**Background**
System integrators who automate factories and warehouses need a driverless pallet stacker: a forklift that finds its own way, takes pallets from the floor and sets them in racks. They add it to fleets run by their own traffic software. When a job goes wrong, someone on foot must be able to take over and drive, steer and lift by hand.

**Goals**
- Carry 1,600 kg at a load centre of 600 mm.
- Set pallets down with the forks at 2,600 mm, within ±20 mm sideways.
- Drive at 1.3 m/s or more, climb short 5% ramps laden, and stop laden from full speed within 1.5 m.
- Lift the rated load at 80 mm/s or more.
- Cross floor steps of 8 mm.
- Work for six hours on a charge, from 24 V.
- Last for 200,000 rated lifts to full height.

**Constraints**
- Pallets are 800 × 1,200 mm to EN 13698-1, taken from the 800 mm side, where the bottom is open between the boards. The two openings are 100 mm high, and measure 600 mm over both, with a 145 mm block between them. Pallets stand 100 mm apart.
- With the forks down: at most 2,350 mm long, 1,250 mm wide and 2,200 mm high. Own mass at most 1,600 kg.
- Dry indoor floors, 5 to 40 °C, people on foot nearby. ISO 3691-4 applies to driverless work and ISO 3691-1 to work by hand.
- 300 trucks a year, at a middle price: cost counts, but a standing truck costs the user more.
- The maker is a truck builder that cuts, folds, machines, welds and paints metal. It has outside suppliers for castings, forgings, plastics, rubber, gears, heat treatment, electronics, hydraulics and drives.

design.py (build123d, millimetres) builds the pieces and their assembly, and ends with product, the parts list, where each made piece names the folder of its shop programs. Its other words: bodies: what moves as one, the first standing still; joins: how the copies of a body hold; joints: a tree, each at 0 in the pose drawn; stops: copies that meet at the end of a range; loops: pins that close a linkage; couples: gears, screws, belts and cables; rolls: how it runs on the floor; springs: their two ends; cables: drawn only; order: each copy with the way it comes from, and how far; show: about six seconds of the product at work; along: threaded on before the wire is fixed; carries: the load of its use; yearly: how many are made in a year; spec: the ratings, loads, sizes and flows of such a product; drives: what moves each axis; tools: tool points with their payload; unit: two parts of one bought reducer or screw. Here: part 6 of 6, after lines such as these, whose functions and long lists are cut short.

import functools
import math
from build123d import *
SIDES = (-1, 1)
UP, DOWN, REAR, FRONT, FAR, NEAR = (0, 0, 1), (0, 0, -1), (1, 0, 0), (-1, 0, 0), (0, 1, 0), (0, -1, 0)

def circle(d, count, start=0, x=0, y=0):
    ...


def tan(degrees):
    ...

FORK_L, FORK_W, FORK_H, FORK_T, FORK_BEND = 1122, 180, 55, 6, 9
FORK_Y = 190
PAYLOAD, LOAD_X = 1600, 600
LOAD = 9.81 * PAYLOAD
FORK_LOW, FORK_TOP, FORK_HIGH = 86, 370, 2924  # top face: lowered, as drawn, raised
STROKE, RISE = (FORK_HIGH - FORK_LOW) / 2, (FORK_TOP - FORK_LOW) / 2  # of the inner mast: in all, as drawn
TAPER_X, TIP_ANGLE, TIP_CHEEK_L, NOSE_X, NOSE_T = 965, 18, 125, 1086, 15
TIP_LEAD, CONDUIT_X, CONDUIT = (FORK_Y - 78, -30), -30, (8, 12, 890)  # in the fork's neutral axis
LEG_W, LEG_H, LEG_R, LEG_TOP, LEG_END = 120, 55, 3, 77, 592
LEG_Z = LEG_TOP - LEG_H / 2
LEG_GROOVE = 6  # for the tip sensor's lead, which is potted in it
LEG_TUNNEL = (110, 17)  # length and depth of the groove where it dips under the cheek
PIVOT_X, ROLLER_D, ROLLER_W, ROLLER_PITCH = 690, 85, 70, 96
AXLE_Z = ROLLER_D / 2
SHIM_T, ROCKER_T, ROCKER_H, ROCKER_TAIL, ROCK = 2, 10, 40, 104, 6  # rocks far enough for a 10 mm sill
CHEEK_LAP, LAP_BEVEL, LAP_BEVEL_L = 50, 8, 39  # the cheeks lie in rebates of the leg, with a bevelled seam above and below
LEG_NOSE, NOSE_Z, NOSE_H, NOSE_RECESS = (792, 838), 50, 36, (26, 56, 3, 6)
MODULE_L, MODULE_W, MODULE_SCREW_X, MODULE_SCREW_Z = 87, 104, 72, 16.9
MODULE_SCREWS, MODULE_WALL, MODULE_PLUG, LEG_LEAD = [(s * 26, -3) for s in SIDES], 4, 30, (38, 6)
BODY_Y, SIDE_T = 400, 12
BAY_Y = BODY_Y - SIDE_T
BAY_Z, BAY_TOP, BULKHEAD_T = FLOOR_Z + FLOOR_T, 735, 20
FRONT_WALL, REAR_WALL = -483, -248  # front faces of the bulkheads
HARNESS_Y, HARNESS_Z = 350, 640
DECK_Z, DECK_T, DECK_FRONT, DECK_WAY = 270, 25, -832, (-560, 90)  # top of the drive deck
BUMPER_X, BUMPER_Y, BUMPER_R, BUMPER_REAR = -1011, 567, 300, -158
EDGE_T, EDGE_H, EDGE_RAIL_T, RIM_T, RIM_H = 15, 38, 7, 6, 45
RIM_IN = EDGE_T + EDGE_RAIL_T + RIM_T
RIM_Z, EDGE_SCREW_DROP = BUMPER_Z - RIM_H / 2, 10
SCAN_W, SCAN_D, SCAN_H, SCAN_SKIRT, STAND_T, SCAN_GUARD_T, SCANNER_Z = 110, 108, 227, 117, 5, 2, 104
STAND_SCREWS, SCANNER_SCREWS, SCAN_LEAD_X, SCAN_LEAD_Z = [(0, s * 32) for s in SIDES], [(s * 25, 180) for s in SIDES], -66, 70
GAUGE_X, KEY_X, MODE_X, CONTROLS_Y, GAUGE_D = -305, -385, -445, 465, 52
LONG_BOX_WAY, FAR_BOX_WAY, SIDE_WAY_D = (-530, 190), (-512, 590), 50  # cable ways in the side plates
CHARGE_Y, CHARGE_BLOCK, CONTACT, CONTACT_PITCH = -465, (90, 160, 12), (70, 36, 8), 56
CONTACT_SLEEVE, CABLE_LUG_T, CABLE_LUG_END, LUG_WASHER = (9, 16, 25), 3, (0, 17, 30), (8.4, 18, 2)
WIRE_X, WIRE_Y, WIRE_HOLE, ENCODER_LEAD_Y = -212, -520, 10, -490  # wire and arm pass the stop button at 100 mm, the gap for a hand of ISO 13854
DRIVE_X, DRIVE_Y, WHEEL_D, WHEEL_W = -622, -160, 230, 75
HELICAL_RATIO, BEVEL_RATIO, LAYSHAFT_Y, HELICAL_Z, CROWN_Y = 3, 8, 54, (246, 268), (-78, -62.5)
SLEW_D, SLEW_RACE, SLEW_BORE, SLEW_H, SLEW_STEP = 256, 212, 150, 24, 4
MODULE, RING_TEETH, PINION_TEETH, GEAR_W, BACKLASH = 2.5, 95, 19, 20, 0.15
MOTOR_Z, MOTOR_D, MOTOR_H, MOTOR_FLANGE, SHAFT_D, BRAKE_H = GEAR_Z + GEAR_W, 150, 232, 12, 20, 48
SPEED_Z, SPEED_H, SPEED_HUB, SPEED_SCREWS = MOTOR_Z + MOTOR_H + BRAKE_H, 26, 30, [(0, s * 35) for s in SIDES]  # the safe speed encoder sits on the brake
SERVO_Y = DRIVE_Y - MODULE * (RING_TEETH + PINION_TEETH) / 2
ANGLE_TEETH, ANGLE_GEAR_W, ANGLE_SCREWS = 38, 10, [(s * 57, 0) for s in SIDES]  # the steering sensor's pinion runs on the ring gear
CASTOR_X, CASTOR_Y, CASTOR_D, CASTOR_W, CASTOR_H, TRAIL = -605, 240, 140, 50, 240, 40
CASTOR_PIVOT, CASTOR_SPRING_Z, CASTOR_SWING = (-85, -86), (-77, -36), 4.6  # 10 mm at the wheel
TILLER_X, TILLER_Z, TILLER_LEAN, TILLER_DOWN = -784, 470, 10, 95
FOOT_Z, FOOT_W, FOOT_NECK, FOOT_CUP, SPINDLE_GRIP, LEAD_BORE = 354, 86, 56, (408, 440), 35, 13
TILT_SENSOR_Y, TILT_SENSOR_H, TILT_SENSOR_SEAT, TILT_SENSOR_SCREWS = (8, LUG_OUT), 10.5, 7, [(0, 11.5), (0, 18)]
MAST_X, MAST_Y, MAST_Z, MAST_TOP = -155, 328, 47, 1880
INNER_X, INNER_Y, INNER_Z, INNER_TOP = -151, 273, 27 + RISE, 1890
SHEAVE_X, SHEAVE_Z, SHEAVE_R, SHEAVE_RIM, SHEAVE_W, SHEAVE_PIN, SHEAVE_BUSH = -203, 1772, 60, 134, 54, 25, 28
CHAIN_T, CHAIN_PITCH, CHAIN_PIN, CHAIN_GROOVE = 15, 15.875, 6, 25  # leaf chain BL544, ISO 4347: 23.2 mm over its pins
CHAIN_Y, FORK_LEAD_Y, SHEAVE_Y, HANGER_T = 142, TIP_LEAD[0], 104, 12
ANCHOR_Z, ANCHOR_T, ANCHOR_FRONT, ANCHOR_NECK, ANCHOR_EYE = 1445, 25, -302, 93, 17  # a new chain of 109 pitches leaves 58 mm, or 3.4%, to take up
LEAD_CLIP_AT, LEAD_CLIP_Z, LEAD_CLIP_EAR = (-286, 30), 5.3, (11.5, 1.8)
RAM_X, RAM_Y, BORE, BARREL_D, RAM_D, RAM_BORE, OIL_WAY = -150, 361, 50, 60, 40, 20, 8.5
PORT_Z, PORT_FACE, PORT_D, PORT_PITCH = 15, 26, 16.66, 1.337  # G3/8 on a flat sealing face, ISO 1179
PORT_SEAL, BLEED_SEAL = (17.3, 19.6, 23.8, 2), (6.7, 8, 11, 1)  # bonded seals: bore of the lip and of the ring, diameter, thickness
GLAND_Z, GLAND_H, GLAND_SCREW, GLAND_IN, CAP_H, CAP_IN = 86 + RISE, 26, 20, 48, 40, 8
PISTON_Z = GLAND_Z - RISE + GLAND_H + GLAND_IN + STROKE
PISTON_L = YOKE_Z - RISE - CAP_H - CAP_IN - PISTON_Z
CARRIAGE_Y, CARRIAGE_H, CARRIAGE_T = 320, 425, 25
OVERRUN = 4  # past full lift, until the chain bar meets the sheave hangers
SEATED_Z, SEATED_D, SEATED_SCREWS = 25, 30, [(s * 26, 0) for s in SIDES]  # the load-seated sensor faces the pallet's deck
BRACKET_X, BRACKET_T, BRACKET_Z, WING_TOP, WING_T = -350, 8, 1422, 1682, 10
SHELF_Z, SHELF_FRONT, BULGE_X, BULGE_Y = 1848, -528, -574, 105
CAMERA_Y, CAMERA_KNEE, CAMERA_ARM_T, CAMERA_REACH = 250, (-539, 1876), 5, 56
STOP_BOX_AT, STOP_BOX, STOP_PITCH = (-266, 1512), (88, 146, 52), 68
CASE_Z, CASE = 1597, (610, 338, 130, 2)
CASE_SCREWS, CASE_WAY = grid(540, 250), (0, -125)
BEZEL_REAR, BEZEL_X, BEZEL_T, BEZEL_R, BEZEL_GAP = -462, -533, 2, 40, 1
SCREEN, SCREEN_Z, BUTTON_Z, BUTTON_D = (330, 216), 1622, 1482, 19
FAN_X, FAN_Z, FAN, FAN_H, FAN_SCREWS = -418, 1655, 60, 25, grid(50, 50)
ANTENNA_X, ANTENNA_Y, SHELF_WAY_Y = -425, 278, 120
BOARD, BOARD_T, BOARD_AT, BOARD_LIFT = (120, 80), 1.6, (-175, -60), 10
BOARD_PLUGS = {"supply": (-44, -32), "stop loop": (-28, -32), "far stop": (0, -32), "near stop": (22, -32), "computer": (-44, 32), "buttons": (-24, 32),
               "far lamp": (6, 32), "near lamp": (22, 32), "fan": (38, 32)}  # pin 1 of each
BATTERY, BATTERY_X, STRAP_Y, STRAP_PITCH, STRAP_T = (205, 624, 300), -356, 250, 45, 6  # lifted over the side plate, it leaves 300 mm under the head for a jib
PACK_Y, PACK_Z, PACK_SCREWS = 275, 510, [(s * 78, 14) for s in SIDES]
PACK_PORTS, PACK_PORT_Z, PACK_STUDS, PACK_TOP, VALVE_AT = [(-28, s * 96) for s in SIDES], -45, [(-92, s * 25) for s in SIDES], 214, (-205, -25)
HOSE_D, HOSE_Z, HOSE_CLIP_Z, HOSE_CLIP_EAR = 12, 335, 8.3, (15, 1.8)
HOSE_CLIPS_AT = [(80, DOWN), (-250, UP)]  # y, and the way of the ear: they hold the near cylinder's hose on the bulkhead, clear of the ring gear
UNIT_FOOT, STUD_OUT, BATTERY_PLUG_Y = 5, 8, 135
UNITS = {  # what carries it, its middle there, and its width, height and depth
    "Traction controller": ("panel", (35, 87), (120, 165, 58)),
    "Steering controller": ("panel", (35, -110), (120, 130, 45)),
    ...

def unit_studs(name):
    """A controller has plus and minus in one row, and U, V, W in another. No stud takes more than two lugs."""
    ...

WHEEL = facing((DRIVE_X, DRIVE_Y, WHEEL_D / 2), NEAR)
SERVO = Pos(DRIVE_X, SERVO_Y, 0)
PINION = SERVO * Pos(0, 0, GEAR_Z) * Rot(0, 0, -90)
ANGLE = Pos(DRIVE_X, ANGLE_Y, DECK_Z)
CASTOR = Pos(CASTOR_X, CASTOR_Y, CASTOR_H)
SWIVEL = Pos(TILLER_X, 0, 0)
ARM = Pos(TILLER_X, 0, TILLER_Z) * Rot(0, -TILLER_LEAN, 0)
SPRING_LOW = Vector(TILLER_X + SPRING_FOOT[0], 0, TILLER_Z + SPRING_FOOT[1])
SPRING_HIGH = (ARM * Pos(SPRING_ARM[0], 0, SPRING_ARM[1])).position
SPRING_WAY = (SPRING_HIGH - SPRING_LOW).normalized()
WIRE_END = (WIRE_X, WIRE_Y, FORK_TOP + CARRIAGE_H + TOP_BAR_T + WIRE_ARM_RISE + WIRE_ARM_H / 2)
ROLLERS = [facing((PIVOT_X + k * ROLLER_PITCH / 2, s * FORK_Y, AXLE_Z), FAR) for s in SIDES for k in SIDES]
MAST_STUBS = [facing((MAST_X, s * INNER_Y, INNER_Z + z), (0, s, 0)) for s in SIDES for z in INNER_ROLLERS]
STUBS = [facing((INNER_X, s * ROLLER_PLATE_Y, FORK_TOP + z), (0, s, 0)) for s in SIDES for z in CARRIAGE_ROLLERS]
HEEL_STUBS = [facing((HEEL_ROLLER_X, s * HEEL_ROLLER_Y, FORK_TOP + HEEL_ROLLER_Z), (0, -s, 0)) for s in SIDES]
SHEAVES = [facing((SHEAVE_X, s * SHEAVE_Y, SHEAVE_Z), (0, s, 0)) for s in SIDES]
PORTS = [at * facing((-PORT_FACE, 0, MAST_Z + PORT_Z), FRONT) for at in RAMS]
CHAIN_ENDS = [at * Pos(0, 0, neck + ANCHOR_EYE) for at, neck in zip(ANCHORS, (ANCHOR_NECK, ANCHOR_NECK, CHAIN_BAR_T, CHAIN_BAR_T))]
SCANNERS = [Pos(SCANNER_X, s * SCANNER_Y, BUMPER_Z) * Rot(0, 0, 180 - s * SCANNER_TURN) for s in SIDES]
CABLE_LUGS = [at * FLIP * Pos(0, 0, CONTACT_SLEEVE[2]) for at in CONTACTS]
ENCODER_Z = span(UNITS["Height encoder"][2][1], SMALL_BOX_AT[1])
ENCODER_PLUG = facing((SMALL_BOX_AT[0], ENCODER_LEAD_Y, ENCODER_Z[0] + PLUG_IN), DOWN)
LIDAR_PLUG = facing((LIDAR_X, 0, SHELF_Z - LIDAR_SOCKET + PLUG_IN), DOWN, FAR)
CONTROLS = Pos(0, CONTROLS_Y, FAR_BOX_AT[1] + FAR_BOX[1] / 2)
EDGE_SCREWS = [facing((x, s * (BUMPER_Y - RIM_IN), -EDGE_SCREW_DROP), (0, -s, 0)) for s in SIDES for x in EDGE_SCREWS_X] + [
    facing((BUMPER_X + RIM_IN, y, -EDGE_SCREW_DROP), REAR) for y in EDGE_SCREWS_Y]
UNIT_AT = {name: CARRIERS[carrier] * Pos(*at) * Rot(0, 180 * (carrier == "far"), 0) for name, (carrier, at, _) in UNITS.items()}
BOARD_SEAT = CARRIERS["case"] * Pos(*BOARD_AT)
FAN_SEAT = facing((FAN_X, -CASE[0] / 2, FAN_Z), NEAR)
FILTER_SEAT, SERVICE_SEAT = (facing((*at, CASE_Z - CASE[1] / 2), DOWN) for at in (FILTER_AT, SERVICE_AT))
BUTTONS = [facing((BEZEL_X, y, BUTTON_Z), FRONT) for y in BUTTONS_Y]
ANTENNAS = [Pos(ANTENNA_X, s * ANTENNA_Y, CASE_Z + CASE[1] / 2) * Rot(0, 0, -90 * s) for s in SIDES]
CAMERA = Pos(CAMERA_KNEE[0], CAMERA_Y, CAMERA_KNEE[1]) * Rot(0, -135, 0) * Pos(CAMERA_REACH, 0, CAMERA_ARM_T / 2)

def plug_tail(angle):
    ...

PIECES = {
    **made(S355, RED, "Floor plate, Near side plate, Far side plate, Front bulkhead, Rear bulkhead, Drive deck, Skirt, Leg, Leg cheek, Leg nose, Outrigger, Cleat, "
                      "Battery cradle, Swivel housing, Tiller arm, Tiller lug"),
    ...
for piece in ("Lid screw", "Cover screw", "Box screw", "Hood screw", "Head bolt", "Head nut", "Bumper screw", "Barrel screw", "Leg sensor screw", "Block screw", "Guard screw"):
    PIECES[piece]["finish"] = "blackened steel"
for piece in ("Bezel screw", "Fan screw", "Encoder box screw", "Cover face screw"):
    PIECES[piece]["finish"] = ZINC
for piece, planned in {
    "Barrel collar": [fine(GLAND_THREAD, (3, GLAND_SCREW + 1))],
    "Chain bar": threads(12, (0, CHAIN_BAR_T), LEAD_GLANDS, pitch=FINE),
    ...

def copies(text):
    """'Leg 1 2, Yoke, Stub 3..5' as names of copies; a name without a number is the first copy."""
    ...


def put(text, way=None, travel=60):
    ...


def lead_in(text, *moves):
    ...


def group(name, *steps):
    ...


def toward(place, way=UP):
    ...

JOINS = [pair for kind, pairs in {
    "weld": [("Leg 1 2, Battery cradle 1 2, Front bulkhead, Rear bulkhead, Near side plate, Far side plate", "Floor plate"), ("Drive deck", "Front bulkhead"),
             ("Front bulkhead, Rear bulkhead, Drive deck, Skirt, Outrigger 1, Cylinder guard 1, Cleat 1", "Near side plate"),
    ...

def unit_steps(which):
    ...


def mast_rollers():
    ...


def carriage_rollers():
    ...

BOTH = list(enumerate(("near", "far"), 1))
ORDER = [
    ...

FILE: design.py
    group("carriage", put("Carriage plate"), put("Roller plate 1 2, Root rib 1 2", FRONT), put("Roller stub 1..3", NEAR, 120), put("Roller stub 4..6", FAR, 120), put("Chain bar", FRONT, 100),
          *[step for (k, side), at in zip(BOTH, HEEL_STUBS) for step in (group(f"{side} heel", put(f"Heel lug {k}"), put(f"Heel stub {k}", toward(at))), put(f"@{side} heel", DOWN, 150))],
          *[step for k, side in BOTH for step in (
              put(f"Fork bar {k}, Far fork bar {k}", REAR), put(f"Fork conduit {k}", REAR, 600),  # the bars are welded from both sides before the fork covers them
              group(f"{side} fork", put(f"Fork {k}"), put(f"Fork nose {k}", DOWN), put(f"Tip cheek {2 * k - 1} {2 * k}", DOWN)),
              put(f"@{side} fork", UP, 100), put(f"Heel plate {k}", NEAR), put(f"Far heel plate {k}", FAR))],
          put("Fork gusset 1 2", UP, 500), put("Side bar 1", NEAR), put("Side bar 2", FAR), put("Top bar", UP), put("Hoop", UP), put("Wire arm", UP), put("Wire screw", FAR), *carriage_rollers(),
          put("Carriage anchor 1 2", UP, 450), put("Anchor nut 3 4, Lead gland 1 2", DOWN),
          *[lead_in(name, (-30, 0, 0), (0, 0, -150)) for name in ("Load sensor", "Load sensor screw 1 2")], put("Fork tip sensor 1 2", DOWN), put("Fork sensor screw 1..4", DOWN)),
    # The carriage enters the inner mast from below, under its stop.
    group("inner mast", put("Near inner rail"), put("Inner tie 1 2", FAR), put("Far inner rail", FAR), put("Yoke", FRONT, 120), put("Sheave hanger 1..4, Yoke gusset 1 2", FRONT, 180),
          put("Heel track 1 2", REAR), put("Mast stub 1 2", NEAR, 120), put("Mast stub 3 4", FAR, 120), *mast_rollers(), put("@carriage", DOWN, 1250)),
    put("@inner mast", UP, 1800), put("Barrel screw 1 2", UP),
    *[step for k, side in BOTH for step in (group(f"{side} sheave", put(f"Sheave {k}"), put(f"Sheave bush {k}", FAR)), put(f"@{side} sheave", FRONT, 200),
                                            group(f"{side} anchor", put(f"Chain anchor {k}"), put(f"Anchor lock nut {k}", DOWN, 90)), put(f"@{side} anchor", UP, 70))],
    put("Keeper pin 1 2", FAR, 90), put("Keeper pin 3 4", NEAR, 90),
    put("Sheave pin 1", FAR, 90), put("Sheave pin 2", NEAR, 90), lead_in("Sheave circlip 1", (0, -10, 0), (-200, 0, 0)), lead_in("Sheave circlip 2", (0, 10, 0), (-200, 0, 0)),
    put("Anchor nut 1 2", DOWN, 90), *[{**put(f"Chain mast end {k}, Chain carriage end {k}"), "in_place": "threaded"} for k, _ in BOTH],
    put("Tensioner post 1 2", FRONT), put("Lead spring 1 2", UP, 100), put("Lead clamp 1 2", FRONT), put("Lead clip 1 2", UP), put("Lead clip screw 1 2", UP),
    # Power pack and power panel
    put("Power pack", UP, 600), put("Pack screw 1 2", FRONT, 300), put("Hose clip 1 2", UP, 450), put("Hose clip screw 1 2", FRONT, 30),
    group("power panel", put("Power panel"), *unit_steps("panel")), put("@power panel", UP, 500), put("Panel screw 1..4", FRONT, 30), *unit_steps("bulkhead"),
    # Tiller and hood
    group("swivel", put("Swivel housing"), put("Swivel bearing inner 1, Swivel bearing outer 1", DOWN), put("Swivel bearing inner 2, Swivel bearing outer 2", UP), put("Stop dowel 1 2", UP),
          group("spindle", put("Tiller spindle"), put("Stop dowel 3", REAR)), put("@spindle", UP, 160), put("Spindle circlip", DOWN)),
    put("@swivel", UP, 600), put("Housing screw 1..3", UP, 150), lead_in("Tiller sensor, Tiller sensor ring", (0, 0, -25), (45, 0, 0), (0, 0, -250)), put("Tiller sensor screw 1 2", DOWN, 260),
    put("Step post 1 2", UP, 100), put("Step buffer 1 2", UP, 100), put("Hood stay", FRONT, 300), put("Lid post 1 2", UP, 100),
    group("tiller", put("Tiller foot"), put("Tilt sensor", FRONT, 100), put("Tilt sensor screw 1 2", UP, 120), put("Buffer 1 2", UP, 120),
          group("tiller arm", put("Tiller arm"), put("Tiller lug 1", NEAR), put("Tiller lug 2", FAR), put("Tilt bush 1", NEAR), put("Tilt bush 2", FAR),
                group("gas spring", put("Gas spring tube, Gas spring rod"), *[put(f"Spring spacer {k}", NEAR if k % 2 else FAR) for k in range(1, 7)]),  # on short drifts, which the pins push out
                put("@gas spring", tuple(-SPRING_WAY), 300), put("Upper spring pin", NEAR), put("Spring circlip 2", FAR)),
          put("@tiller arm", toward(ARM), 150), put("Tilt pin, Lower spring pin", NEAR, 110), put("Tilt circlip, Spring circlip 1", FAR)),
    put("@tiller", UP, 60), put("Tiller set screw 1", NEAR), put("Tiller set screw 2", FAR),
    lead_in("Hood", (-8, 0, 115), (-8, 0, 75), (-29, 0, 110), (0, 0, 450)), put("Hood washer", FRONT, 150), put("Hood screw", FRONT, 150),
    *[put(name, toward(ARM, FRONT), 100) for name in ("Tiller head", "Head bolt")],
    *[put(name, toward(ARM, REAR), 120) for name in ("Tiller switches", "Tiller head cover", "Head cover screw 1..3, Head nut")],
    # Bumper and side boxes
    group("bumper", put("Bumper deck"), put("Bumper rim", DOWN), put("Edge rail, Contact edge", DOWN), *[put(f"Edge screw {k}", toward(at), 20) for k, at in enumerate(EDGE_SCREWS, 1)],
          *[step for (k, side), at in zip(BOTH, SCANNERS) for step in (
              put(f"Scanner stand {k}", UP), put(f"Stand washer {2 * k - 1} {2 * k}", UP), put(f"Stand screw {2 * k - 1} {2 * k}", UP),
              put(f"Scanner {k}, Scanner window {k}", toward(at, REAR), 150),
              put(f"Scanner guard {k}", UP, 130), put(f"Scanner screw {2 * k - 1} {2 * k}", toward(at, FRONT)))]),
    put("@bumper", FRONT, 800), put("Bumper screw 1..6", UP, 60), *unit_steps("Charge contactor"), *unit_steps("far"),
    group("long box", put("Contact block"), put("Charging contact 1 2", REAR), put("Contact screw 1..4", REAR), put("Block washer 1..4", FRONT), put("Contact nut 1..4", FRONT),
          put("Terminal screw 1 2", REAR), *[put(f"{name} 1 2", FRONT) for name in ("Contact sleeve", "Cable lug", "Terminal washer", "Terminal nut")],
          put("Long box", FRONT), put("Block washer 5 6", REAR), put("Block screw 1 2", REAR), put("Block nut 1 2", FRONT, 30), put("Long box grommet", UP)),
    put("@long box", NEAR, 200), put("Box screw 1 2", UP, 100),
    group("height encoder", put("Height encoder"), put("Encoder plug", DOWN)), put("@height encoder", NEAR, 100), unit_steps("Height encoder")[1],
    group("encoder box", put("Encoder box"), put("Encoder grommet", UP)),
    put("@encoder box", NEAR, 150), put("Encoder box screw 1..8", NEAR, 150),
    group("battery side box", put("Battery side box"), put("Charge gauge, Key switch, Mode button", UP), put("Gauge nut, Panel nut 5 6", DOWN)),
    put("@battery side box", FAR, 200), put("Box screw 3 4", UP, 100), put("Box screw 5 6", DOWN, 25),
    # Head
    group("head bracket", put("Head bracket"), put("Bracket wing 1 2", REAR), put("Cover lug 1 2", UP), put("Cover post 1 2", UP, 200), put("Sensor cover", UP, 200), put("Cover washer 1 2", UP), put("Cover screw 1 2", UP, 100),
          put("Cover face screw 1 2", FRONT), put("Lidar, Lidar window", UP, 120), put("Lidar screw 1..3", DOWN),
          group("camera", put("Camera arm"), put("Camera", toward(CAMERA)), put("Camera screw 1 2", toward(CAMERA, DOWN))), put("@camera", FRONT, 120), put("Camera arm screw 1 2", DOWN)),
    put("@head bracket", FRONT, 150), put("Wing shim 1 3", DOWN, 80), put("Wing shim 2 4", UP, 160),
    put("Wing pin 1 2", NEAR, 120), put("Wing pin 3 4", FAR, 120), put("Wing screw 1..4", NEAR, 120), put("Wing screw 5..8", FAR, 120),
    *[step for (k, side), way in zip(BOTH, (NEAR, FAR)) for step in (
        group(f"{side} stop box", put(f"Stop box {k}"), put(f"Stop collar {k}", way), put(f"Stop button {k}, Signal lamp {k}", way), put(f"Panel nut {k} {k + 2}", (0, -way[1], 0))),
        put(f"@{side} stop box", way, 100), put(f"Stop box screw {2 * k - 1} {2 * k}", way, 120))],
    group("case", put("Controller case"), put("Clinch nut 1 2", UP, 20), put("Clinch nut 3 4", DOWN, 20), put("Case grommet", UP),
          group("case plate", put("Case plate"), *unit_steps("case"), put("Board standoff 1..4", FRONT, 100), put("IO board", FRONT, 100), put("Board screw 1..4", FRONT, 100)),
          put("@case plate", FRONT, 150), put("Fan", FRONT, 120), put("Fan guard", NEAR), put("Fan screw 1..4", NEAR), put("Fan nut 1..4", FAR, 20),
          put("Antenna 1 2", UP), put("Antenna nut 1 2", DOWN, 20), put("Outlet filter, Service socket", DOWN), put("Filter screw 1..4", DOWN), put("Filter nut 1..4, Panel nut 7", UP, 30),
          put("Bezel spacer 1 2", DOWN, 20), put("Bezel spacer 3 4", UP, 20)),

    put("@case", FRONT, 300), put("Case screw 1..4", FRONT, 200), put("Bracket grommet", FRONT, 200), lead_in("Lidar plug", (0, 0, -20), (-150, 0, 0)),
    group("bezel", put("Bezel"), put("Bezel end 1", NEAR), put("Bezel end 2", FAR), put("Bezel chin", DOWN), put("Touch screen", REAR, 100), put("Push button 1..5", FRONT), put("Button nut 1..5", REAR, 100)),
    put("@bezel", FRONT, 150), put("Bezel washer 1 2", DOWN, 30), put("Bezel washer 3 4", UP, 30), put("Bezel screw 1 2", DOWN, 30), put("Bezel screw 3 4", UP, 30),
    # The battery goes in last, from the side and slung by its eyes, as it is changed.
    lead_in("Battery", (0, 0, 375), (0, 900, 0)),
    *[lead_in(name, (0, 0, 150), (0, 900, 0)) for name in ("Battery strap 1 2", "Strap screw 1..4", "Lid", "Cover washer 3 4", "Lid screw 1 2")],
]

# ---------------------------------------------------------------- motion

ROLLER_NAMES = [f"{side} {which} roller" for _, side in BOTH for which in ("inner", "outer")]
BODIES = {name: copies(text) for name, text in {
    "chassis": "Floor plate",
    "inner mast": "Near inner rail, Far inner rail, Inner tie 1 2, Yoke, Yoke gusset 1 2, Mast stub 1..4, Mast shim 1..4, Mast roller inner 1..4, Sheave hanger 1..4, Sheave pin 1 2, "
                  "Sheave circlip 1 2, Keeper pin 1..4, Heel track 1 2, Barrel 1 2, Barrel cap 1 2, Barrel collar 1 2, Bleed seal ring 1 2, Bleed seal lip 1 2, Bleed screw 1 2, Gland 1 2, Gland O-ring 1 2, "
                  "Rod guide ring 1 2, Rod seal 1 2, Wiper 1 2, Barrel screw 1 2",
    "carriage": "Carriage plate, Side bar 1 2, Top bar, Roller plate 1 2, Chain bar, Hoop, Wire arm, Wire screw, Fork 1 2, Fork bar 1 2, Far fork bar 1 2, Heel plate 1 2, Far heel plate 1 2, Fork gusset 1 2, "
                "Tip cheek 1..4, Fork nose 1 2, Fork tip sensor 1 2, Fork sensor screw 1..4, Load sensor, Load sensor screw 1 2, Roller stub 1..6, Carriage roller inner 1..6, Root rib 1 2, Lead gland 1 2, "
                "Heel lug 1 2, Heel stub 1 2, Heel roller inner 1 2, Heel circlip 1 2, Carriage shim 1..12, Roller circlip 1..6, Fork conduit 1 2, Carriage anchor 1 2, Anchor nut 3 4, Chain carriage end 1 2",
    "drive unit": "Gearbox, Slewing inner ring, Ring gear, Traction stator, Motor screw 1..6, Brake, Brake screw 1..3, Speed encoder, Speed encoder screw 1 2",
    "drive wheel": "Drive wheel, Drive tyre, Wheel hub, Wheel screw 1..5",
    "layshaft": "Layshaft", "rotor": "Traction rotor, Gearbox input, Brake disc, Speed encoder hub",
    "pinion": "Pinion, Steering shaft, Pinion key, Pinion washer, Pinion screw",
    "sensor pinion": "Sensor pinion", "castor fork": "Castor fork, Castor spring", "castor arm": "Castor arm", "castor wheel": "Castor wheel",
    "tiller foot": "Tiller foot, Tiller set screw 1 2, Tiller spindle, Swivel bearing inner 1 2, Stop dowel 3, Spindle circlip, Tiller sensor ring, Buffer 1 2, Spring spacer 3..6, "
                   "Tilt pin, Tilt circlip, Lower spring pin, Spring circlip 1, Tilt sensor, Tilt sensor screw 1 2",
    "tiller": "Tiller arm, Tiller lug 1 2, Tilt bush 1 2, Upper spring pin, Spring circlip 2, Spring spacer 1 2, Tiller head, Tiller head cover, Tiller switches, Head cover screw 1..3, Head bolt, Head nut",
    "spring tube": "Gas spring tube", "spring rod": "Gas spring rod",
    **{f"{side} sheave": f"Sheave {k}, Sheave bush {k}" for k, side in BOTH},
    **{f"{side} rocker": f"Rocker {k}, Outer rocker {k}, Rocker bush {2 * k - 1} {2 * k}, Roller axle {2 * k - 1} {2 * k}, Axle pin {4 * k - 3}..{4 * k}, "
                          f"Roller bearing inner {4 * k - 3}..{4 * k}, Roller shim {4 * k - 3}..{4 * k}" for k, side in BOTH},
    **{name: f"Load roller {k}, Roller tyre {k}, Roller bearing outer {2 * k - 1} {2 * k}" for k, name in enumerate(ROLLER_NAMES, 1)},
    **{f"mast roller {k}": f"Mast roller {k}" for k in range(1, len(MAST_STUBS) + 1)},
    **{f"carriage roller {k}": f"Carriage roller {k}" for k in range(1, len(STUBS) + 1)},
    **{f"{side} heel roller": f"Heel roller {k}" for k, side in BOTH},
}.items()}


def joint(name, kind, on_body, moves, at, axis, limits=None, **more):
    return {"name": name, "type": kind, "on": on_body, "moves": moves, "at": list(at), "axis": list(axis), **({"range": list(limits)} if limits else {}), **more}


def lifted(rise):
    """The sheaves idle under their chains."""
    return {"lift": rise, **{f"{side} sheave": -math.degrees(rise / SHEAVE_R) for _, side in BOTH}}


LIFT_RANGE, TILT = (-RISE, STROKE - RISE), TILLER_DOWN - TILLER_LEAN
JOINTS = [
    joint("lift", "slide", "chassis", "inner mast", (RAM_X, -RAM_Y, GLAND_Z), UP, LIFT_RANGE),
    joint("carriage", "slide", "inner mast", "carriage", (INNER_X, 0, FORK_TOP), UP, (LIFT_RANGE[0], LIFT_RANGE[1] + OVERRUN)),
    joint("steering", "hinge", "chassis", "drive unit", (DRIVE_X, DRIVE_Y, DECK_Z + SLEW_H / 2), UP, (-90, 90)),
    joint("traction", "hinge", "drive unit", "drive wheel", WHEEL.position, FAR),
    joint("layshaft", "hinge", "drive unit", "layshaft", (DRIVE_X, DRIVE_Y + LAYSHAFT_Y, HELICAL_Z[0]), UP),
    joint("rotor", "hinge", "drive unit", "rotor", (DRIVE_X, DRIVE_Y, MOTOR_Z), UP),
    joint("pinion", "hinge", "chassis", "pinion", PINION.position, UP),
    joint("sensor pinion", "hinge", "chassis", "sensor pinion", ANGLE.position, UP),
    joint("castor swivel", "hinge", "chassis", "castor fork", CASTOR.position, UP),
    joint("castor spring", "hinge", "castor fork", "castor arm", CASTOR.position + (CASTOR_PIVOT[0], 0, CASTOR_PIVOT[1]), NEAR, (0, CASTOR_SWING), holds_by=["Castor spring-1", "Castor arm-1"]),
    joint("castor wheel", "hinge", "castor arm", "castor wheel", (CASTOR_X + TRAIL, CASTOR_Y, CASTOR_D / 2), FAR),
    joint("tiller swivel", "hinge", "chassis", "tiller foot", (TILLER_X, 0, DECK_Z), UP, (-90, 90), holds_by="hand"),
    joint("tiller tilt", "hinge", "tiller foot", "tiller", ARM.position, NEAR, (0, TILT), holds_by=["Gas spring tube-1", "Gas spring rod-1"]),
    joint("spring eye", "hinge", "tiller", "spring tube", SPRING_HIGH, FAR, (-10, 10)),
    joint("spring stroke", "slide", "spring tube", "spring rod", SPRING_LOW, SPRING_WAY, (0, 45)),
    *[joint(f"{side} sheave", "hinge", "inner mast", f"{side} sheave", at.position, FAR) for (_, side), at in zip(BOTH, SHEAVES)],
    *[joint(f"{side} rocker", "hinge", "chassis", f"{side} rocker", (PIVOT_X, s * FORK_Y, AXLE_Z), FAR, (-ROCK, ROCK), holds_by="load") for (_, side), s in zip(BOTH, SIDES)],
    *[joint(name, "hinge", name.split()[0] + " rocker", name, at.position, FAR) for name, at in zip(ROLLER_NAMES, ROLLERS)],
    *[joint(f"mast roller {k}", "hinge", "inner mast", f"mast roller {k}", at.position, FAR) for k, at in enumerate(MAST_STUBS, 1)],
    *[joint(f"carriage roller {k}", "hinge", "carriage", f"carriage roller {k}", at.position, FAR) for k, at in enumerate(STUBS, 1)],
    *[joint(f"{side} heel roller", "hinge", "carriage", f"{side} heel roller", at.position, FAR) for (_, side), at in zip(BOTH, HEEL_STUBS)],
]


# ---------------------------------------------------------------- chains, hoses and cables

PLUS, MINUS, PHASE, SIGNAL = "#b01810 rubber", "black rubber", "#e06010 rubber", "#202124 rubber"


def lead(d, finish, *way):
    """Straight runs with rounded corners. A name in the way is the body that carries the points after it."""
    body, bodies, points = "chassis", [], []
    for item in way:
        if isinstance(item, str):
            body = item
        else:
            bodies.append(body)
            points.append(Vector(item))
    runs = [b - a for a, b in zip(points, points[1:])]
    cuts = [0, *[3.3 * d * tan(a.get_angle(b) / 2) + 0.5 for a, b in zip(runs, runs[1:])], 0]
    through = []
    for k, run in enumerate(runs):
        share, along = min(1, 0.98 * run.length / (cuts[k] + cuts[k + 1] or 1)), run.normalized()
        through += [[bodies[k], list(points[k] + along * cuts[k] * share), list(along)], [bodies[k + 1], list(points[k + 1] - along * cuts[k + 1] * share), list(along)]]
    return {"d": d, "finish": finish, "through": through}


def spot(place, *point):
    return (place * Pos(*point)).position


def stud(name, k):
    return spot(UNIT_AT[name], *unit_studs(name)[k], UNITS[name][2][2] + STUD_OUT)


def from_stud(name, k, x=-580):
    """From a stud on the power panel straight outward."""
    at = stud(name, k)
    return [at, (x, at.Y, at.Z)]


def plug(name, pin=0, out=30):
    """From a unit's socket straight outward."""
    _, h, depth = UNITS[name][2]
    return [spot(UNIT_AT[name], 3 * pin, 10 - h / 2, depth + z) for z in (-6, out)]


def board_plug(name, out=45):
    return [spot(BOARD_SEAT, *BOARD_PLUGS[name], BOARD_LIFT + z) for z in (out, BOARD_T)]


def link(d, finish, a, b, x=-580):
    """Arches from stud to stud in front of the power panel."""
    return lead(d, finish, a, (x, (a.Y + b.Y) / 2, (a.Z + b.Z) / 2), b)


def over_sheave(y):
    corner = SHEAVE_R / math.cos(math.radians(15))
    return ["inner mast", *[(SHEAVE_X - u, y, SHEAVE_Z + v) for u, v in circle(2 * corner, 12, -15)[:8]]]


def to_drive_unit(k, end):
    """Comes down on the steering axis, so that steering only twists it."""
    x = DRIVE_X + 11 * k
    return [(-585 + 11 * k, -45, 790), (x, DRIVE_Y, 790), (x, DRIVE_Y, 715), "drive unit", (end[0], end[1], 655), end]


def through_side(k):
    """Behind the pump motor, past the hood's edge and through the far side plate; k is the place in the bundle."""
    x, z = circle(35, 21, 0, FAR_BOX_WAY[0] + 2.5, FAR_BOX_WAY[1])[k]
    return [(-570, 170, z), (x / 2 - 245, 195, z), (x / 2 - 245, 335, z), (x, 371, z), (x, BODY_Y + 106, z)]


def from_panel(k):
    """On to the safety controller."""
    return [*through_side(k), *plug("Safety controller", 0.7 * (k - 10), 21)[::-1]]


def to_control(x, back=45):
    """Up to the back of a control in the far box's top."""
    return [(x, BODY_Y + 100, 550), (x, CONTROLS_Y, 575), (x, CONTROLS_Y, CONTROLS.position.Z - back)]


def from_battery(y, z=16):
    """Out of its plug, over the bulkhead and under the lid's edge."""
    return [(x, BATTERY_PLUG_Y + y, BAY_TOP + z - drop) for x, drop in ((BATTERY_X - 92, 0), (FRONT_WALL + 5, 0), (-540, 38))]


def from_near_side(k):
    """Up through the deck's near notch, and across behind the traction motor."""
    x, y, z = -521 + 10 * (k % 2), -380 + 9 * (k // 2), 410 - 10 * k
    return [(x, y, DECK_Z - 45), (x, y, z), (x, -100, z), (-575, -45, z)]


def from_long_box(k):
    x, z = circle(22, 4, 45, *LONG_BOX_WAY)[k]
    return [(x, CHARGE_Y - 10, z), (x, -BAY_Y + 4, z), *from_near_side(k)]


def from_below_deck(k):
    x, y = circle(16, 4, 0, *DECK_WAY)[k]
    return [(x, y, 190), (x, y, 320)]


def into_case(k, out=80, back=32):
    y, z = circle(27, 8, 0, CASE_WAY[0], CASE_Z + CASE_WAY[1])[k]
    return [(BRACKET_X + back, y, z), (BRACKET_X - out, y, z)]


def to_ram(s):
    return [(-498, s * RAM_Y, DECK_Z), (-508, s * RAM_Y, MAST_Z + PORT_Z), spot(PORTS[s > 0], 0, 0, PORT_SEAL[3] + 26)]


def to_carriage(s):
    """Through the clip, in a slack loop up to the sprung clamp, over the sheave, and down through the gland in the chain bar."""
    y, clip, low = s * FORK_LEAD_Y, s * LEAD_CLIP_AT[1], ANCHOR_Z + ANCHOR_T + LEAD_CLIP_Z
    return [*plug("Computer", 6 + s), *into_case(2 - s, 100, 18)[::-1], (ANCHOR_FRONT - 2, clip, low), (-240, clip, low), (-240, s * 72, low + 4), (SHEAVE_X - SHEAVE_R, y, low + 4),
            *over_sheave(y), "carriage", (SHEAVE_X + SHEAVE_R, y, FORK_TOP + TIP_LEAD[1])]


def to_fork_tip(s):
    y, z, eye = s * TIP_LEAD[0], FORK_TOP + TIP_LEAD[1], FORK_TOP - FORK_T - NOSE_T - 8
    return [(TAPER_X - 5, y, z), (1035, s * FORK_Y, eye), (NOSE_X - 26, s * FORK_Y, eye)]


def from_leg_tip(s):
    """Over the outer rocker, under the cheek's lap and along the leg's groove."""
    (y, z), (run, depth), groove = LEG_LEAD, LEG_TUNNEL, LEG_W / 2 - LEG_GROOVE / 2
    deep = groove + LEG_GROOVE - depth
    way = [(LEG_NOSE[1] + MODULE_SCREW_X - 14, 8, NOSE_Z + z), (LEG_NOSE[1] + 15, y, NOSE_Z + z), (LEG_NOSE[0] - 6, y, NOSE_Z + z), (765, deep, 73), (LEG_END + 32, deep, 73), (LEG_END + 8, deep, LEG_Z),
           (LEG_END - CHEEK_LAP - 8, deep, LEG_Z), (LEG_END - run + 8, groove, LEG_Z), (FRONT_WALL + 45, groove, LEG_Z), (FRONT_WALL - 6, groove + 25, LEG_Z), (FRONT_WALL - 4, 150, 150)]
    return [(x, s * (FORK_Y + out), up) for x, out, up in way]


def from_scanner(s):
    place = SCANNERS[s > 0]
    return [spot(place, x, 0, z) for x, z in ((-44, SCANNER_Z), (-44, SCAN_LEAD_Z + 6), (SCAN_LEAD_X, SCAN_LEAD_Z - 10), (SCAN_LEAD_X, -36))] + [(-690, s * 350, 49), (-530, s * 372, 130)]


def from_stop_box(s, z, k):
    x, way = STOP_BOX_AT[0], STOP_BOX_AT[1] + 3 * z
    return [(x, s * 350, STOP_BOX_AT[1] + z * (STOP_PITCH / 2 - 11)), (x, s * 345, way), (x, s * 290, way), (-325, s * 230, way), (-325, s * 45, way), *into_case(k)]


PACK = Pos(FRONT_WALL, PACK_Y, PACK_Z)
NEAR_PORT, FAR_PORT = ([spot(PACK, *port, z) for z in (PACK_PORT_Z, PACK_PORT_Z - drop)] for port, drop in zip(PACK_PORTS, (PACK_Z + PACK_PORT_Z - HOSE_Z, 60)))
MOTOR_TOP, CASE_TOP = MOTOR_Z + MOTOR_H, CASE_Z + CASE[1] / 2

# Rails
#   Battery, 24 V 180 Ah > 400 A fuse > 500 A main contactor, on 95 mm2: 290 A rated, 480 A peak. From there traction contactor > traction controller (250 A, 70 mm2); 200 A fuse > pump contactor >
#   pump motor (160 A, 35 mm2); 60 A fuse > steering controller (70 A peak, 10 mm2). The minus leads meet on the busbar. Charging contacts (100 A, 35 mm2) > charge contactor > 125 A fuse > battery.
#   Control, 24 V 8 A: 20 A fuse > key switch > converter > safety controller, scanners and sensors, and up the mast to computer, IO board, screen, lidar, camera and radio.
#   The key's second pole works the battery's own contactor: with the key off, nothing outside the battery is live.
# Drivers
#   Traction controller: motor U, V, W, its encoder, the tiller's switches and angle sensor. Steering controller: servo U, V, W and its encoder.
#   Safety controller: the four contactor coils, brake, lowering valve, horn, mode button, gauge, scanners, leg tips, contact edge, height encoder, steering sensor,
#   tilt sensor, slope sensor, and its own speed encoder, by which it switches the scanners' fields and checks overspeed and standstill.
#   IO board: five buttons, two lamps, fan. Computer: fork tips, load sensor, inertial sensor, screen; by Ethernet lidar, camera, radio and service socket.
#   One CAN bus: computer > IO board > down the mast > safety controller > battery, traction controller > steering controller.
# Stop circuit
#   Both stop buttons lie in series, in two channels, on the IO board and go down the mast to the safety controller. They, the scanners or the contact edge
#   drop the traction and pump contactors and the lowering valve, and cut both poles of the brake, which falls in by its springs. Under the tiller, the tilt sensor stops travel so too.
#   The steering stays live through the stop. The main contactor is the second way to cut either motor: it drops at once if the traction contactor's mirror contact
#   or the speed encoder shows that the first has failed, and after a stop button as soon as the truck stands.
CABLES = [
    # The height encoder's wire; the hoses (SAE 100R17, DN 6, 225 bar, bend radius 40); between their end links the two leaf chains are drawn as round cords
    *[lead(CHAIN_T, "blackened steel", spot(top, 0, 0, 2 * CHAIN_PITCH), *over_sheave(s * CHAIN_Y), "carriage", spot(low, 0, 0, 2 * CHAIN_PITCH))
      for s, top, low in zip(SIDES, CHAIN_ENDS, CHAIN_ENDS[2:])],
    lead(1, "steel", (WIRE_X, WIRE_Y, ENCODER_Z[1] + 15), "carriage", Vector(WIRE_END) + (0, 0.5, -5)),
    lead(HOSE_D, MINUS, *NEAR_PORT, *[(FRONT_WALL - HOSE_CLIP_Z, y, HOSE_Z) for y in (HOSE_CLIPS_AT[0][0] + HOSE_D, -RAM_Y)], *to_ram(-1)[1:]),
    lead(HOSE_D, MINUS, *FAR_PORT, *to_ram(1)),
    # Power
    lead(17, PLUS, *from_battery(20), stud("Fuse holder", 0)),
    lead(17, MINUS, *from_battery(-20), (-612, 100, 660), (-612, 50, 560), stud("Minus busbar", 0)),
    link(17, PLUS, stud("Fuse holder", 1), stud("Main contactor", 0), -570),
    link(15, PLUS, stud("Main contactor", 1), stud("Traction contactor", 0), -600),
    link(15, PLUS, stud("Traction contactor", 1), stud("Traction controller", 0), -600),
    link(15, MINUS, stud("Traction controller", 1), stud("Minus busbar", 3), -570),
    lead(10, PLUS, stud("Main contactor", 1), (-625, 100, 590), (-625, 133, 477), stud("Pump fuse", 0)),
    link(10, PLUS, stud("Pump fuse", 1), stud("Pump contactor", 1), -565),
    lead(10, PLUS, stud("Pump contactor", 0), (-600, 160, 412), (-600, 175, 560), (-600, 190, 745), spot(PACK, *PACK_STUDS[0], PACK_TOP)),
    lead(10, MINUS, stud("Minus busbar", 1), (-640, 30, 560), (-640, 110, 670), (-620, 200, 770), spot(PACK, *PACK_STUDS[1], PACK_TOP)),
    link(6, PLUS, stud("Pump fuse", 0), stud("Steering fuse", 0), -534),
    lead(6, PLUS, stud("Steering fuse", 1), (-560, 70, 450), (-565, 55, 420), stud("Steering controller", 0)),
    link(6, MINUS, stud("Minus busbar", 2), stud("Steering controller", 1), -590),
    lead(10, PLUS, stud("Charge fuse", 0), (-546, 122, 638), stud("Fuse holder", 1)),
    *[lead(10, PHASE, stud("Traction controller", 3 + k), (-585 + 11 * k, -20 - 12 * k, 700), *to_drive_unit(k, (DRIVE_X + 22 * k, DRIVE_Y + 81, MOTOR_TOP))) for k in (-1, 0, 1)],
    *[lead(6, PHASE, stud("Steering controller", 3 + k), (-562 + 4 * k, -50, 464 - 8 * k), (-522, -100, 464 - 8 * k), (-522, SERVO_Y - 8 * k, 464 - 8 * k), (-522, SERVO_Y - 8 * k, 533),
           spot(SERVO, 48, -8 * k, 533)) for k in (-1, 0, 1)],
    lead(10, PLUS, spot(CABLE_LUGS[1], *CABLE_LUG_END), (-260, CHARGE_Y - 20, 193), stud("Charge contactor", 1)),
    lead(10, PLUS, stud("Charge contactor", 0), (-400, CHARGE_Y - 20, 195), *from_long_box(3), (-630, 60, 420), (-630, 130, 600), stud("Charge fuse", 1)),
    lead(10, MINUS, spot(CABLE_LUGS[0], *CABLE_LUG_END), (-400, CHARGE_Y - 20, 140), *from_long_box(2), (-610, -20, 420), (-610, -7, 500), stud("Minus busbar", 2)),
    # Drive bay
    lead(5, SIGNAL, *plug("Traction controller", 2, 50), *to_drive_unit(-2, (DRIVE_X - 44, DRIVE_Y + 53, MOTOR_TOP))),
    lead(5, SIGNAL, *plug("Steering controller", 3), (-564, -50, 440), (-505, -100, 440), (-540, SERVO_Y, 440), (-540, SERVO_Y, 518), spot(SERVO, 48, 0, 518)),
    lead(5, SIGNAL, *plug("Steering controller", 0, 43), *plug("Traction controller")[::-1]),
    lead(6, SIGNAL, "tiller", *[spot(ARM, *p) for p in ((8, 14, 615), (0, 14, 566), (-6, 14, 542), (-12, 13, 480), (-12, 13, 95), (8, 10, 45))],
         "tiller foot", spot(SWIVEL, 15, 0, TILLER_Z), spot(SWIVEL, 0, 0, FOOT_CUP[1]), spot(SWIVEL, 0, 0, FOOT_Z), "chassis", spot(SWIVEL, 0, 0, 190), *from_below_deck(0), *plug("Traction controller", -2, 50)[::-1]),
    lead(4, SIGNAL, spot(SWIVEL, 29, 0, DECK_Z - DECK_T - 11), *from_below_deck(1), *plug("Traction controller", -4, 50)[::-1]),
    # To the safety controller and the converter
    lead(5, PLUS, *plug("Fuse holder", 0, 60), *through_side(0), *to_control(KEY_X - 6)),
    lead(5, PLUS, *to_control(KEY_X + 6)[::-1], (KEY_X + 6, BODY_Y + 114, 440), *plug("Converter", 4, 56)[::-1]),
    lead(4, SIGNAL, *from_battery(-4), (-590, 140, 670), *through_side(16), *to_control(KEY_X)),
    lead(5, MINUS, *from_stud("Minus busbar", 3, -590), *through_side(15), *plug("Converter", -4, 56)[::-1]),
    lead(5, SIGNAL, *from_battery(4), (-580, 150, 670), *from_panel(1)),
    lead(4, SIGNAL, spot(ANGLE, 0, 42, 14), spot(ANGLE, 0, 90, 14), (-600, 140, 520), *from_panel(14)),
    *[lead(4, SIGNAL, *plug(name, 0, out), *from_panel(k)) for k, name, out in ((2, "Main contactor", 35), (3, "Pump contactor", 35), (4, "Horn", 75), (5, "Traction controller", 75), (20, "Traction contactor", 35))],
    lead(5, SIGNAL, *from_panel(17)[::-1], *to_drive_unit(2, (DRIVE_X + 40, DRIVE_Y + 30, SPEED_Z))),
    lead(5, SIGNAL, *from_panel(18)[::-1], *to_drive_unit(-3, (DRIVE_X - 18, DRIVE_Y, SPEED_Z + SPEED_H + 10))),
    lead(3, SIGNAL, "tiller foot", *[spot(SWIVEL, 0, y, z) for y, z in ((TILT_SENSOR_Y[0], FOOT_CUP[1] + 8), (4.6, FOOT_CUP[1] + 1), (4.6, FOOT_Z))],
         "chassis", spot(SWIVEL, 0, 4.6, 190), *from_below_deck(3), *from_panel(19)),
    lead(5, SIGNAL, spot(PACK, *VALVE_AT, 0), spot(PACK, VALVE_AT[0] - 22, VALVE_AT[1], 0), (-700, 170, 540), *from_panel(6)),
    lead(4, SIGNAL, (BUMPER_X + RIM_IN - RIM_T, 0, RIM_Z - EDGE_SCREW_DROP), (-740, 0, RIM_Z - EDGE_SCREW_DROP), *from_below_deck(2), *from_panel(7)),
    lead(4, SIGNAL, *plug("Charge contactor"), *from_long_box(0), *from_panel(8)),
    lead(5, SIGNAL, *[spot(ENCODER_PLUG * plug_tail(0), 0, 0, z) for z in (0, 40)], *from_long_box(1), *from_panel(9)),
    lead(5, SIGNAL, *from_scanner(-1), *from_near_side(4), *from_panel(10)),
    lead(4, SIGNAL, *from_leg_tip(-1), *from_near_side(6), *from_panel(11)),
    *[lead(d, SIGNAL, *way, (x, 381, 200), (x, 381, 500), *from_panel(k)[3:]) for k, d, x, way in ((12, 5, -494, from_scanner(1)), (13, 4, -488, from_leg_tip(1)))],
    lead(6, SIGNAL, *plug("Converter", 0, 56), *plug("Safety controller", -7, 21)[::-1]),
    lead(4, SIGNAL, *plug("Slope sensor", 0, 59), *plug("Safety controller", 4, 14)[::-1]),
    *[lead(4, SIGNAL, *plug("Safety controller", pin, 18), *to_control(x, back)) for x, back, pin in ((GAUGE_X, 45, -6), (MODE_X, 40, 6))],
    # Up the mast: the control rail, then CAN with the stop loop
    *[lead(8, SIGNAL, *plug(name, 7, 110 - UNITS[name][2][2]), (FAR_BOX_WAY[0], BODY_Y + 110, FAR_BOX_WAY[1] + v), (FAR_BOX_WAY[0], 365, FAR_BOX_WAY[1] + v), (-555, HARNESS_Y + v, 600),
           (-535, HARNESS_Y + v, HARNESS_Z + 8), (-200, HARNESS_Y + v, HARNESS_Z), (-200, HARNESS_Y + v, 730), (-214, 338 + v, 770), (-214, 305 + v, 830), (-214, 305 + v, 1412),
           (-265, 305 + v, 1412), (-318, 120, 1412 + v), (-318, v, 1412 + v), (-318, v, CASE_Z + CASE_WAY[1]), (-440, v, CASE_Z + CASE_WAY[1]), *end)
      for name, v, end in (("Converter", -4.5, plug("Computer", -8)[::-1]), ("Safety controller", 4.5, board_plug("stop loop", 70)))],
    # Carriage
    lead(6, SIGNAL, *to_carriage(1), *to_fork_tip(1)),
    lead(6, SIGNAL, *to_carriage(-1), (SHEAVE_X + SHEAVE_R, 0, FORK_TOP + TIP_LEAD[1]), (-85, 0, FORK_TOP + SEATED_Z), (-CARRIAGE_T - 30, 0, FORK_TOP + SEATED_Z)),
    lead(6, SIGNAL, "carriage", *[(-CARRIAGE_T - 22, y, FORK_TOP + SEATED_Z) for y in (-SEATED_D / 2, -50)],
         *[(-112, y, FORK_TOP + TIP_LEAD[1]) for y in (-60, -TIP_LEAD[0])], *to_fork_tip(-1)),
    # Head
    *[lead(4, SIGNAL, *from_stop_box(s, z, k), *board_plug(name, 60)) for s, z, k, name in ((-1, -1, 5, "near stop"), (-1, 1, 4, "near lamp"), (1, -1, 7, "far stop"), (1, 1, 0, "far lamp"))],
    *[lead(6, SIGNAL, *way, (ANTENNA_X + v, SHELF_WAY_Y, z), (ANTENNA_X + v, SHELF_WAY_Y, CASE_TOP - 60), *plug("Ethernet switch", v, 35)[::-1])
      for v, z, way in ((4, SHELF_Z - 28, [spot(LIDAR_PLUG * plug_tail(90), 0, 0, z) for z in (0, 20)]), (-4, SHELF_Z - 25, [spot(CAMERA, 0, -20, 0), spot(CAMERA, 0, -20, -22), (-560, CAMERA_Y - 25, SHELF_Z - 25)]))],
    *[lead(5, SIGNAL, *plug("Computer", pin), *plug(name, 0, 92 - UNITS[name][2][2])[::-1]) for name, pin in (("Ethernet switch", -2), ("Inertial sensor", 2), ("Radio", 10))],
    *[lead(4, SIGNAL, *plug("Computer", pin), *board_plug(name, 75)) for name, pin in (("supply", -6), ("computer", -4))],
    lead(6, SIGNAL, *plug("Computer", 0, 45), (BEZEL_X + 60, 0, SCREEN_Z), (BEZEL_X + 28, 0, SCREEN_Z)),
    *[lead(3, SIGNAL, spot(place, 0, 0, -10), spot(place, 0, 0, -35), (-445, -230, CASE_TOP - 60), *plug("Radio", 2 * s, 45)[::-1]) for s, place in zip(SIDES, ANTENNAS)],
    lead(3, SIGNAL, spot(FAN_SEAT, 0, 0, -CASE[3] - FAN_H), (-460, -200, FAN_Z), *board_plug("fan", 90)),
    lead(5, SIGNAL, spot(SERVICE_SEAT, 0, 0, -24), spot(SERVICE_SEAT, 0, 0, -45), (-440, 200, 1500), *plug("Ethernet switch", 0, 50)[::-1]),
    *[lead(3, SIGNAL, spot(place, 0, 0, -30), spot(place, 0, 0, -60), *board_plug("buttons", 95)) for place in BUTTONS],
]

product = {
    "name": "Autonomous pallet stacker",
    "yearly": 300,
    "pieces": PIECES,
    "bodies": BODIES,
    "joins": JOINS,
    "joints": JOINTS,
    "stops": [{"joint": name, "at": at, "between": copies(pair)} for name, at, pair in (
        ("lift", LIFT_RANGE[0], "Barrel cap, Piston"), ("lift", LIFT_RANGE[1], "Gland, Piston"), ("carriage", LIFT_RANGE[1] + OVERRUN, "Chain bar, Sheave hanger"),
        *[("castor spring", at, "Castor arm, Castor fork") for at in (0, CASTOR_SWING)],
        ("tiller tilt", 0, "Tiller lug, Tiller foot"), ("tiller tilt", TILT, "Tiller lug, Buffer"),
        ("tiller swivel", 90, "Stop dowel 3 2"), ("tiller swivel", -90, "Stop dowel 3 1"),
        *[(f"{side} rocker", s * ROCK, f"Rocker {k}, Leg {k}") for k, side in BOTH for s in SIDES])],
    "loops": [{"between": ["spring rod", "tiller foot"], "at": list(SPRING_LOW), "axis": FAR}],
    "springs": [{"copy": "Gas spring rod-1", "from": ["tiller foot", list(SPRING_LOW)], "to": ["tiller", list(SPRING_HIGH)]},
                {"copy": "Castor spring-1", "from": ["castor arm", list(spot(CASTOR, 0, 0, CASTOR_SPRING_Z[0]))], "to": ["castor fork", list(spot(CASTOR, 0, 0, CASTOR_SPRING_Z[1]))]}],
    "couples": [
        {"follows": "carriage", "drive": "lift", "ratio": 1, "cable": True},  # two leaf chains double the cylinders' stroke
        {"follows": "layshaft", "drive": "traction", "ratio": BEVEL_RATIO, "between": ["Layshaft-1", "Wheel hub-1"], "unit": True},
        {"follows": "rotor", "drive": "layshaft", "ratio": -HELICAL_RATIO, "between": ["Gearbox input-1", "Layshaft-1"], "unit": True},
        {"follows": "pinion", "drive": "steering", "ratio": -RING_TEETH / PINION_TEETH, "between": ["Pinion-1", "Ring gear-1"]},
        {"follows": "sensor pinion", "drive": "steering", "ratio": -RING_TEETH / ANGLE_TEETH, "between": ["Sensor pinion-1", "Ring gear-1"]},
    ],
    "drives": [
        {"joint": "traction", "by": ["Traction stator-1", "Traction rotor-1"], "rated": 160, "peak": 430, "speed": 750, "brake": True},  # 7.3 N m x 24 x 0.92; 1.5 m/s
        {"joint": "steering", "by": ["Steering servo-1", "Steering shaft-1"], "rated": 200, "peak": 400, "speed": 60},  # 1.27 N m x 40 x 5 x 0.8
        {"joint": "lift", "by": ["Ram-1", "Barrel-1"], "rated": 40000, "peak": 45000, "speed": 50, "brake": True},  # two 40 mm rams at 160 and 180 bar; the brake is the power pack's check valve
    ],
    "tools": [{"on": "Fork-1", "at": [LOAD_X, 0, FORK_TOP], "payload_kg": PAYLOAD}],
    "carries": [{"on": ["Fork-1", "Fork-2"], "newtons": LOAD}],
    "rolls": {"along": REAR, "driven_by": "traction",
              "wheels": [["traction", "Drive tyre-1"], ["castor wheel", "Castor wheel-1"], *[[name, f"Roller tyre-{k}"] for k, name in enumerate(ROLLER_NAMES, 1)]]},
    "cables": CABLES,
    "order": ORDER,
    "show": [{"move": lifted(LIFT_RANGE[0]), "seconds": 0.7}, {"move": {"traction": 300}, "seconds": 1}, {"move": lifted(LIFT_RANGE[1]), "seconds": 1.8},
             {"move": {**lifted(0), "traction": 0}, "seconds": 1.5}, {"move": {"steering": 70, "tiller swivel": 70, "tiller tilt": 45}, "seconds": 1},
             {"move": {"steering": 0, "tiller swivel": 0, "tiller tilt": 0}, "seconds": 1}],
    "spec": {"size": [2133, 1134, 2000], "grams": 1400000, "volts": 24, "run_hours": 6,
             "work": [{"drive": "lift", "by": "fluid", "out": "carriage", "travel": STROKE, "newtons": 2 * LOAD, "rated": 40000}],
             "flows": [{"of": "oil", "bar": 180, "in": [RAM_X - 50, s * RAM_Y, MAST_Z + PORT_Z], "out": [RAM_X, s * RAM_Y, PISTON_Z + PISTON_L + RISE / 2], "bore": 6} for s in SIDES],
             "loads": [{"in": "Barrel-1", "bar": 180}, *[{"on": f"Fork-{k}", "newtons": LOAD / 2, "way": DOWN, "at": [LOAD_X, s * (FORK_Y + 70), FORK_TOP]} for k, s in enumerate(SIDES, 1)]]},
}
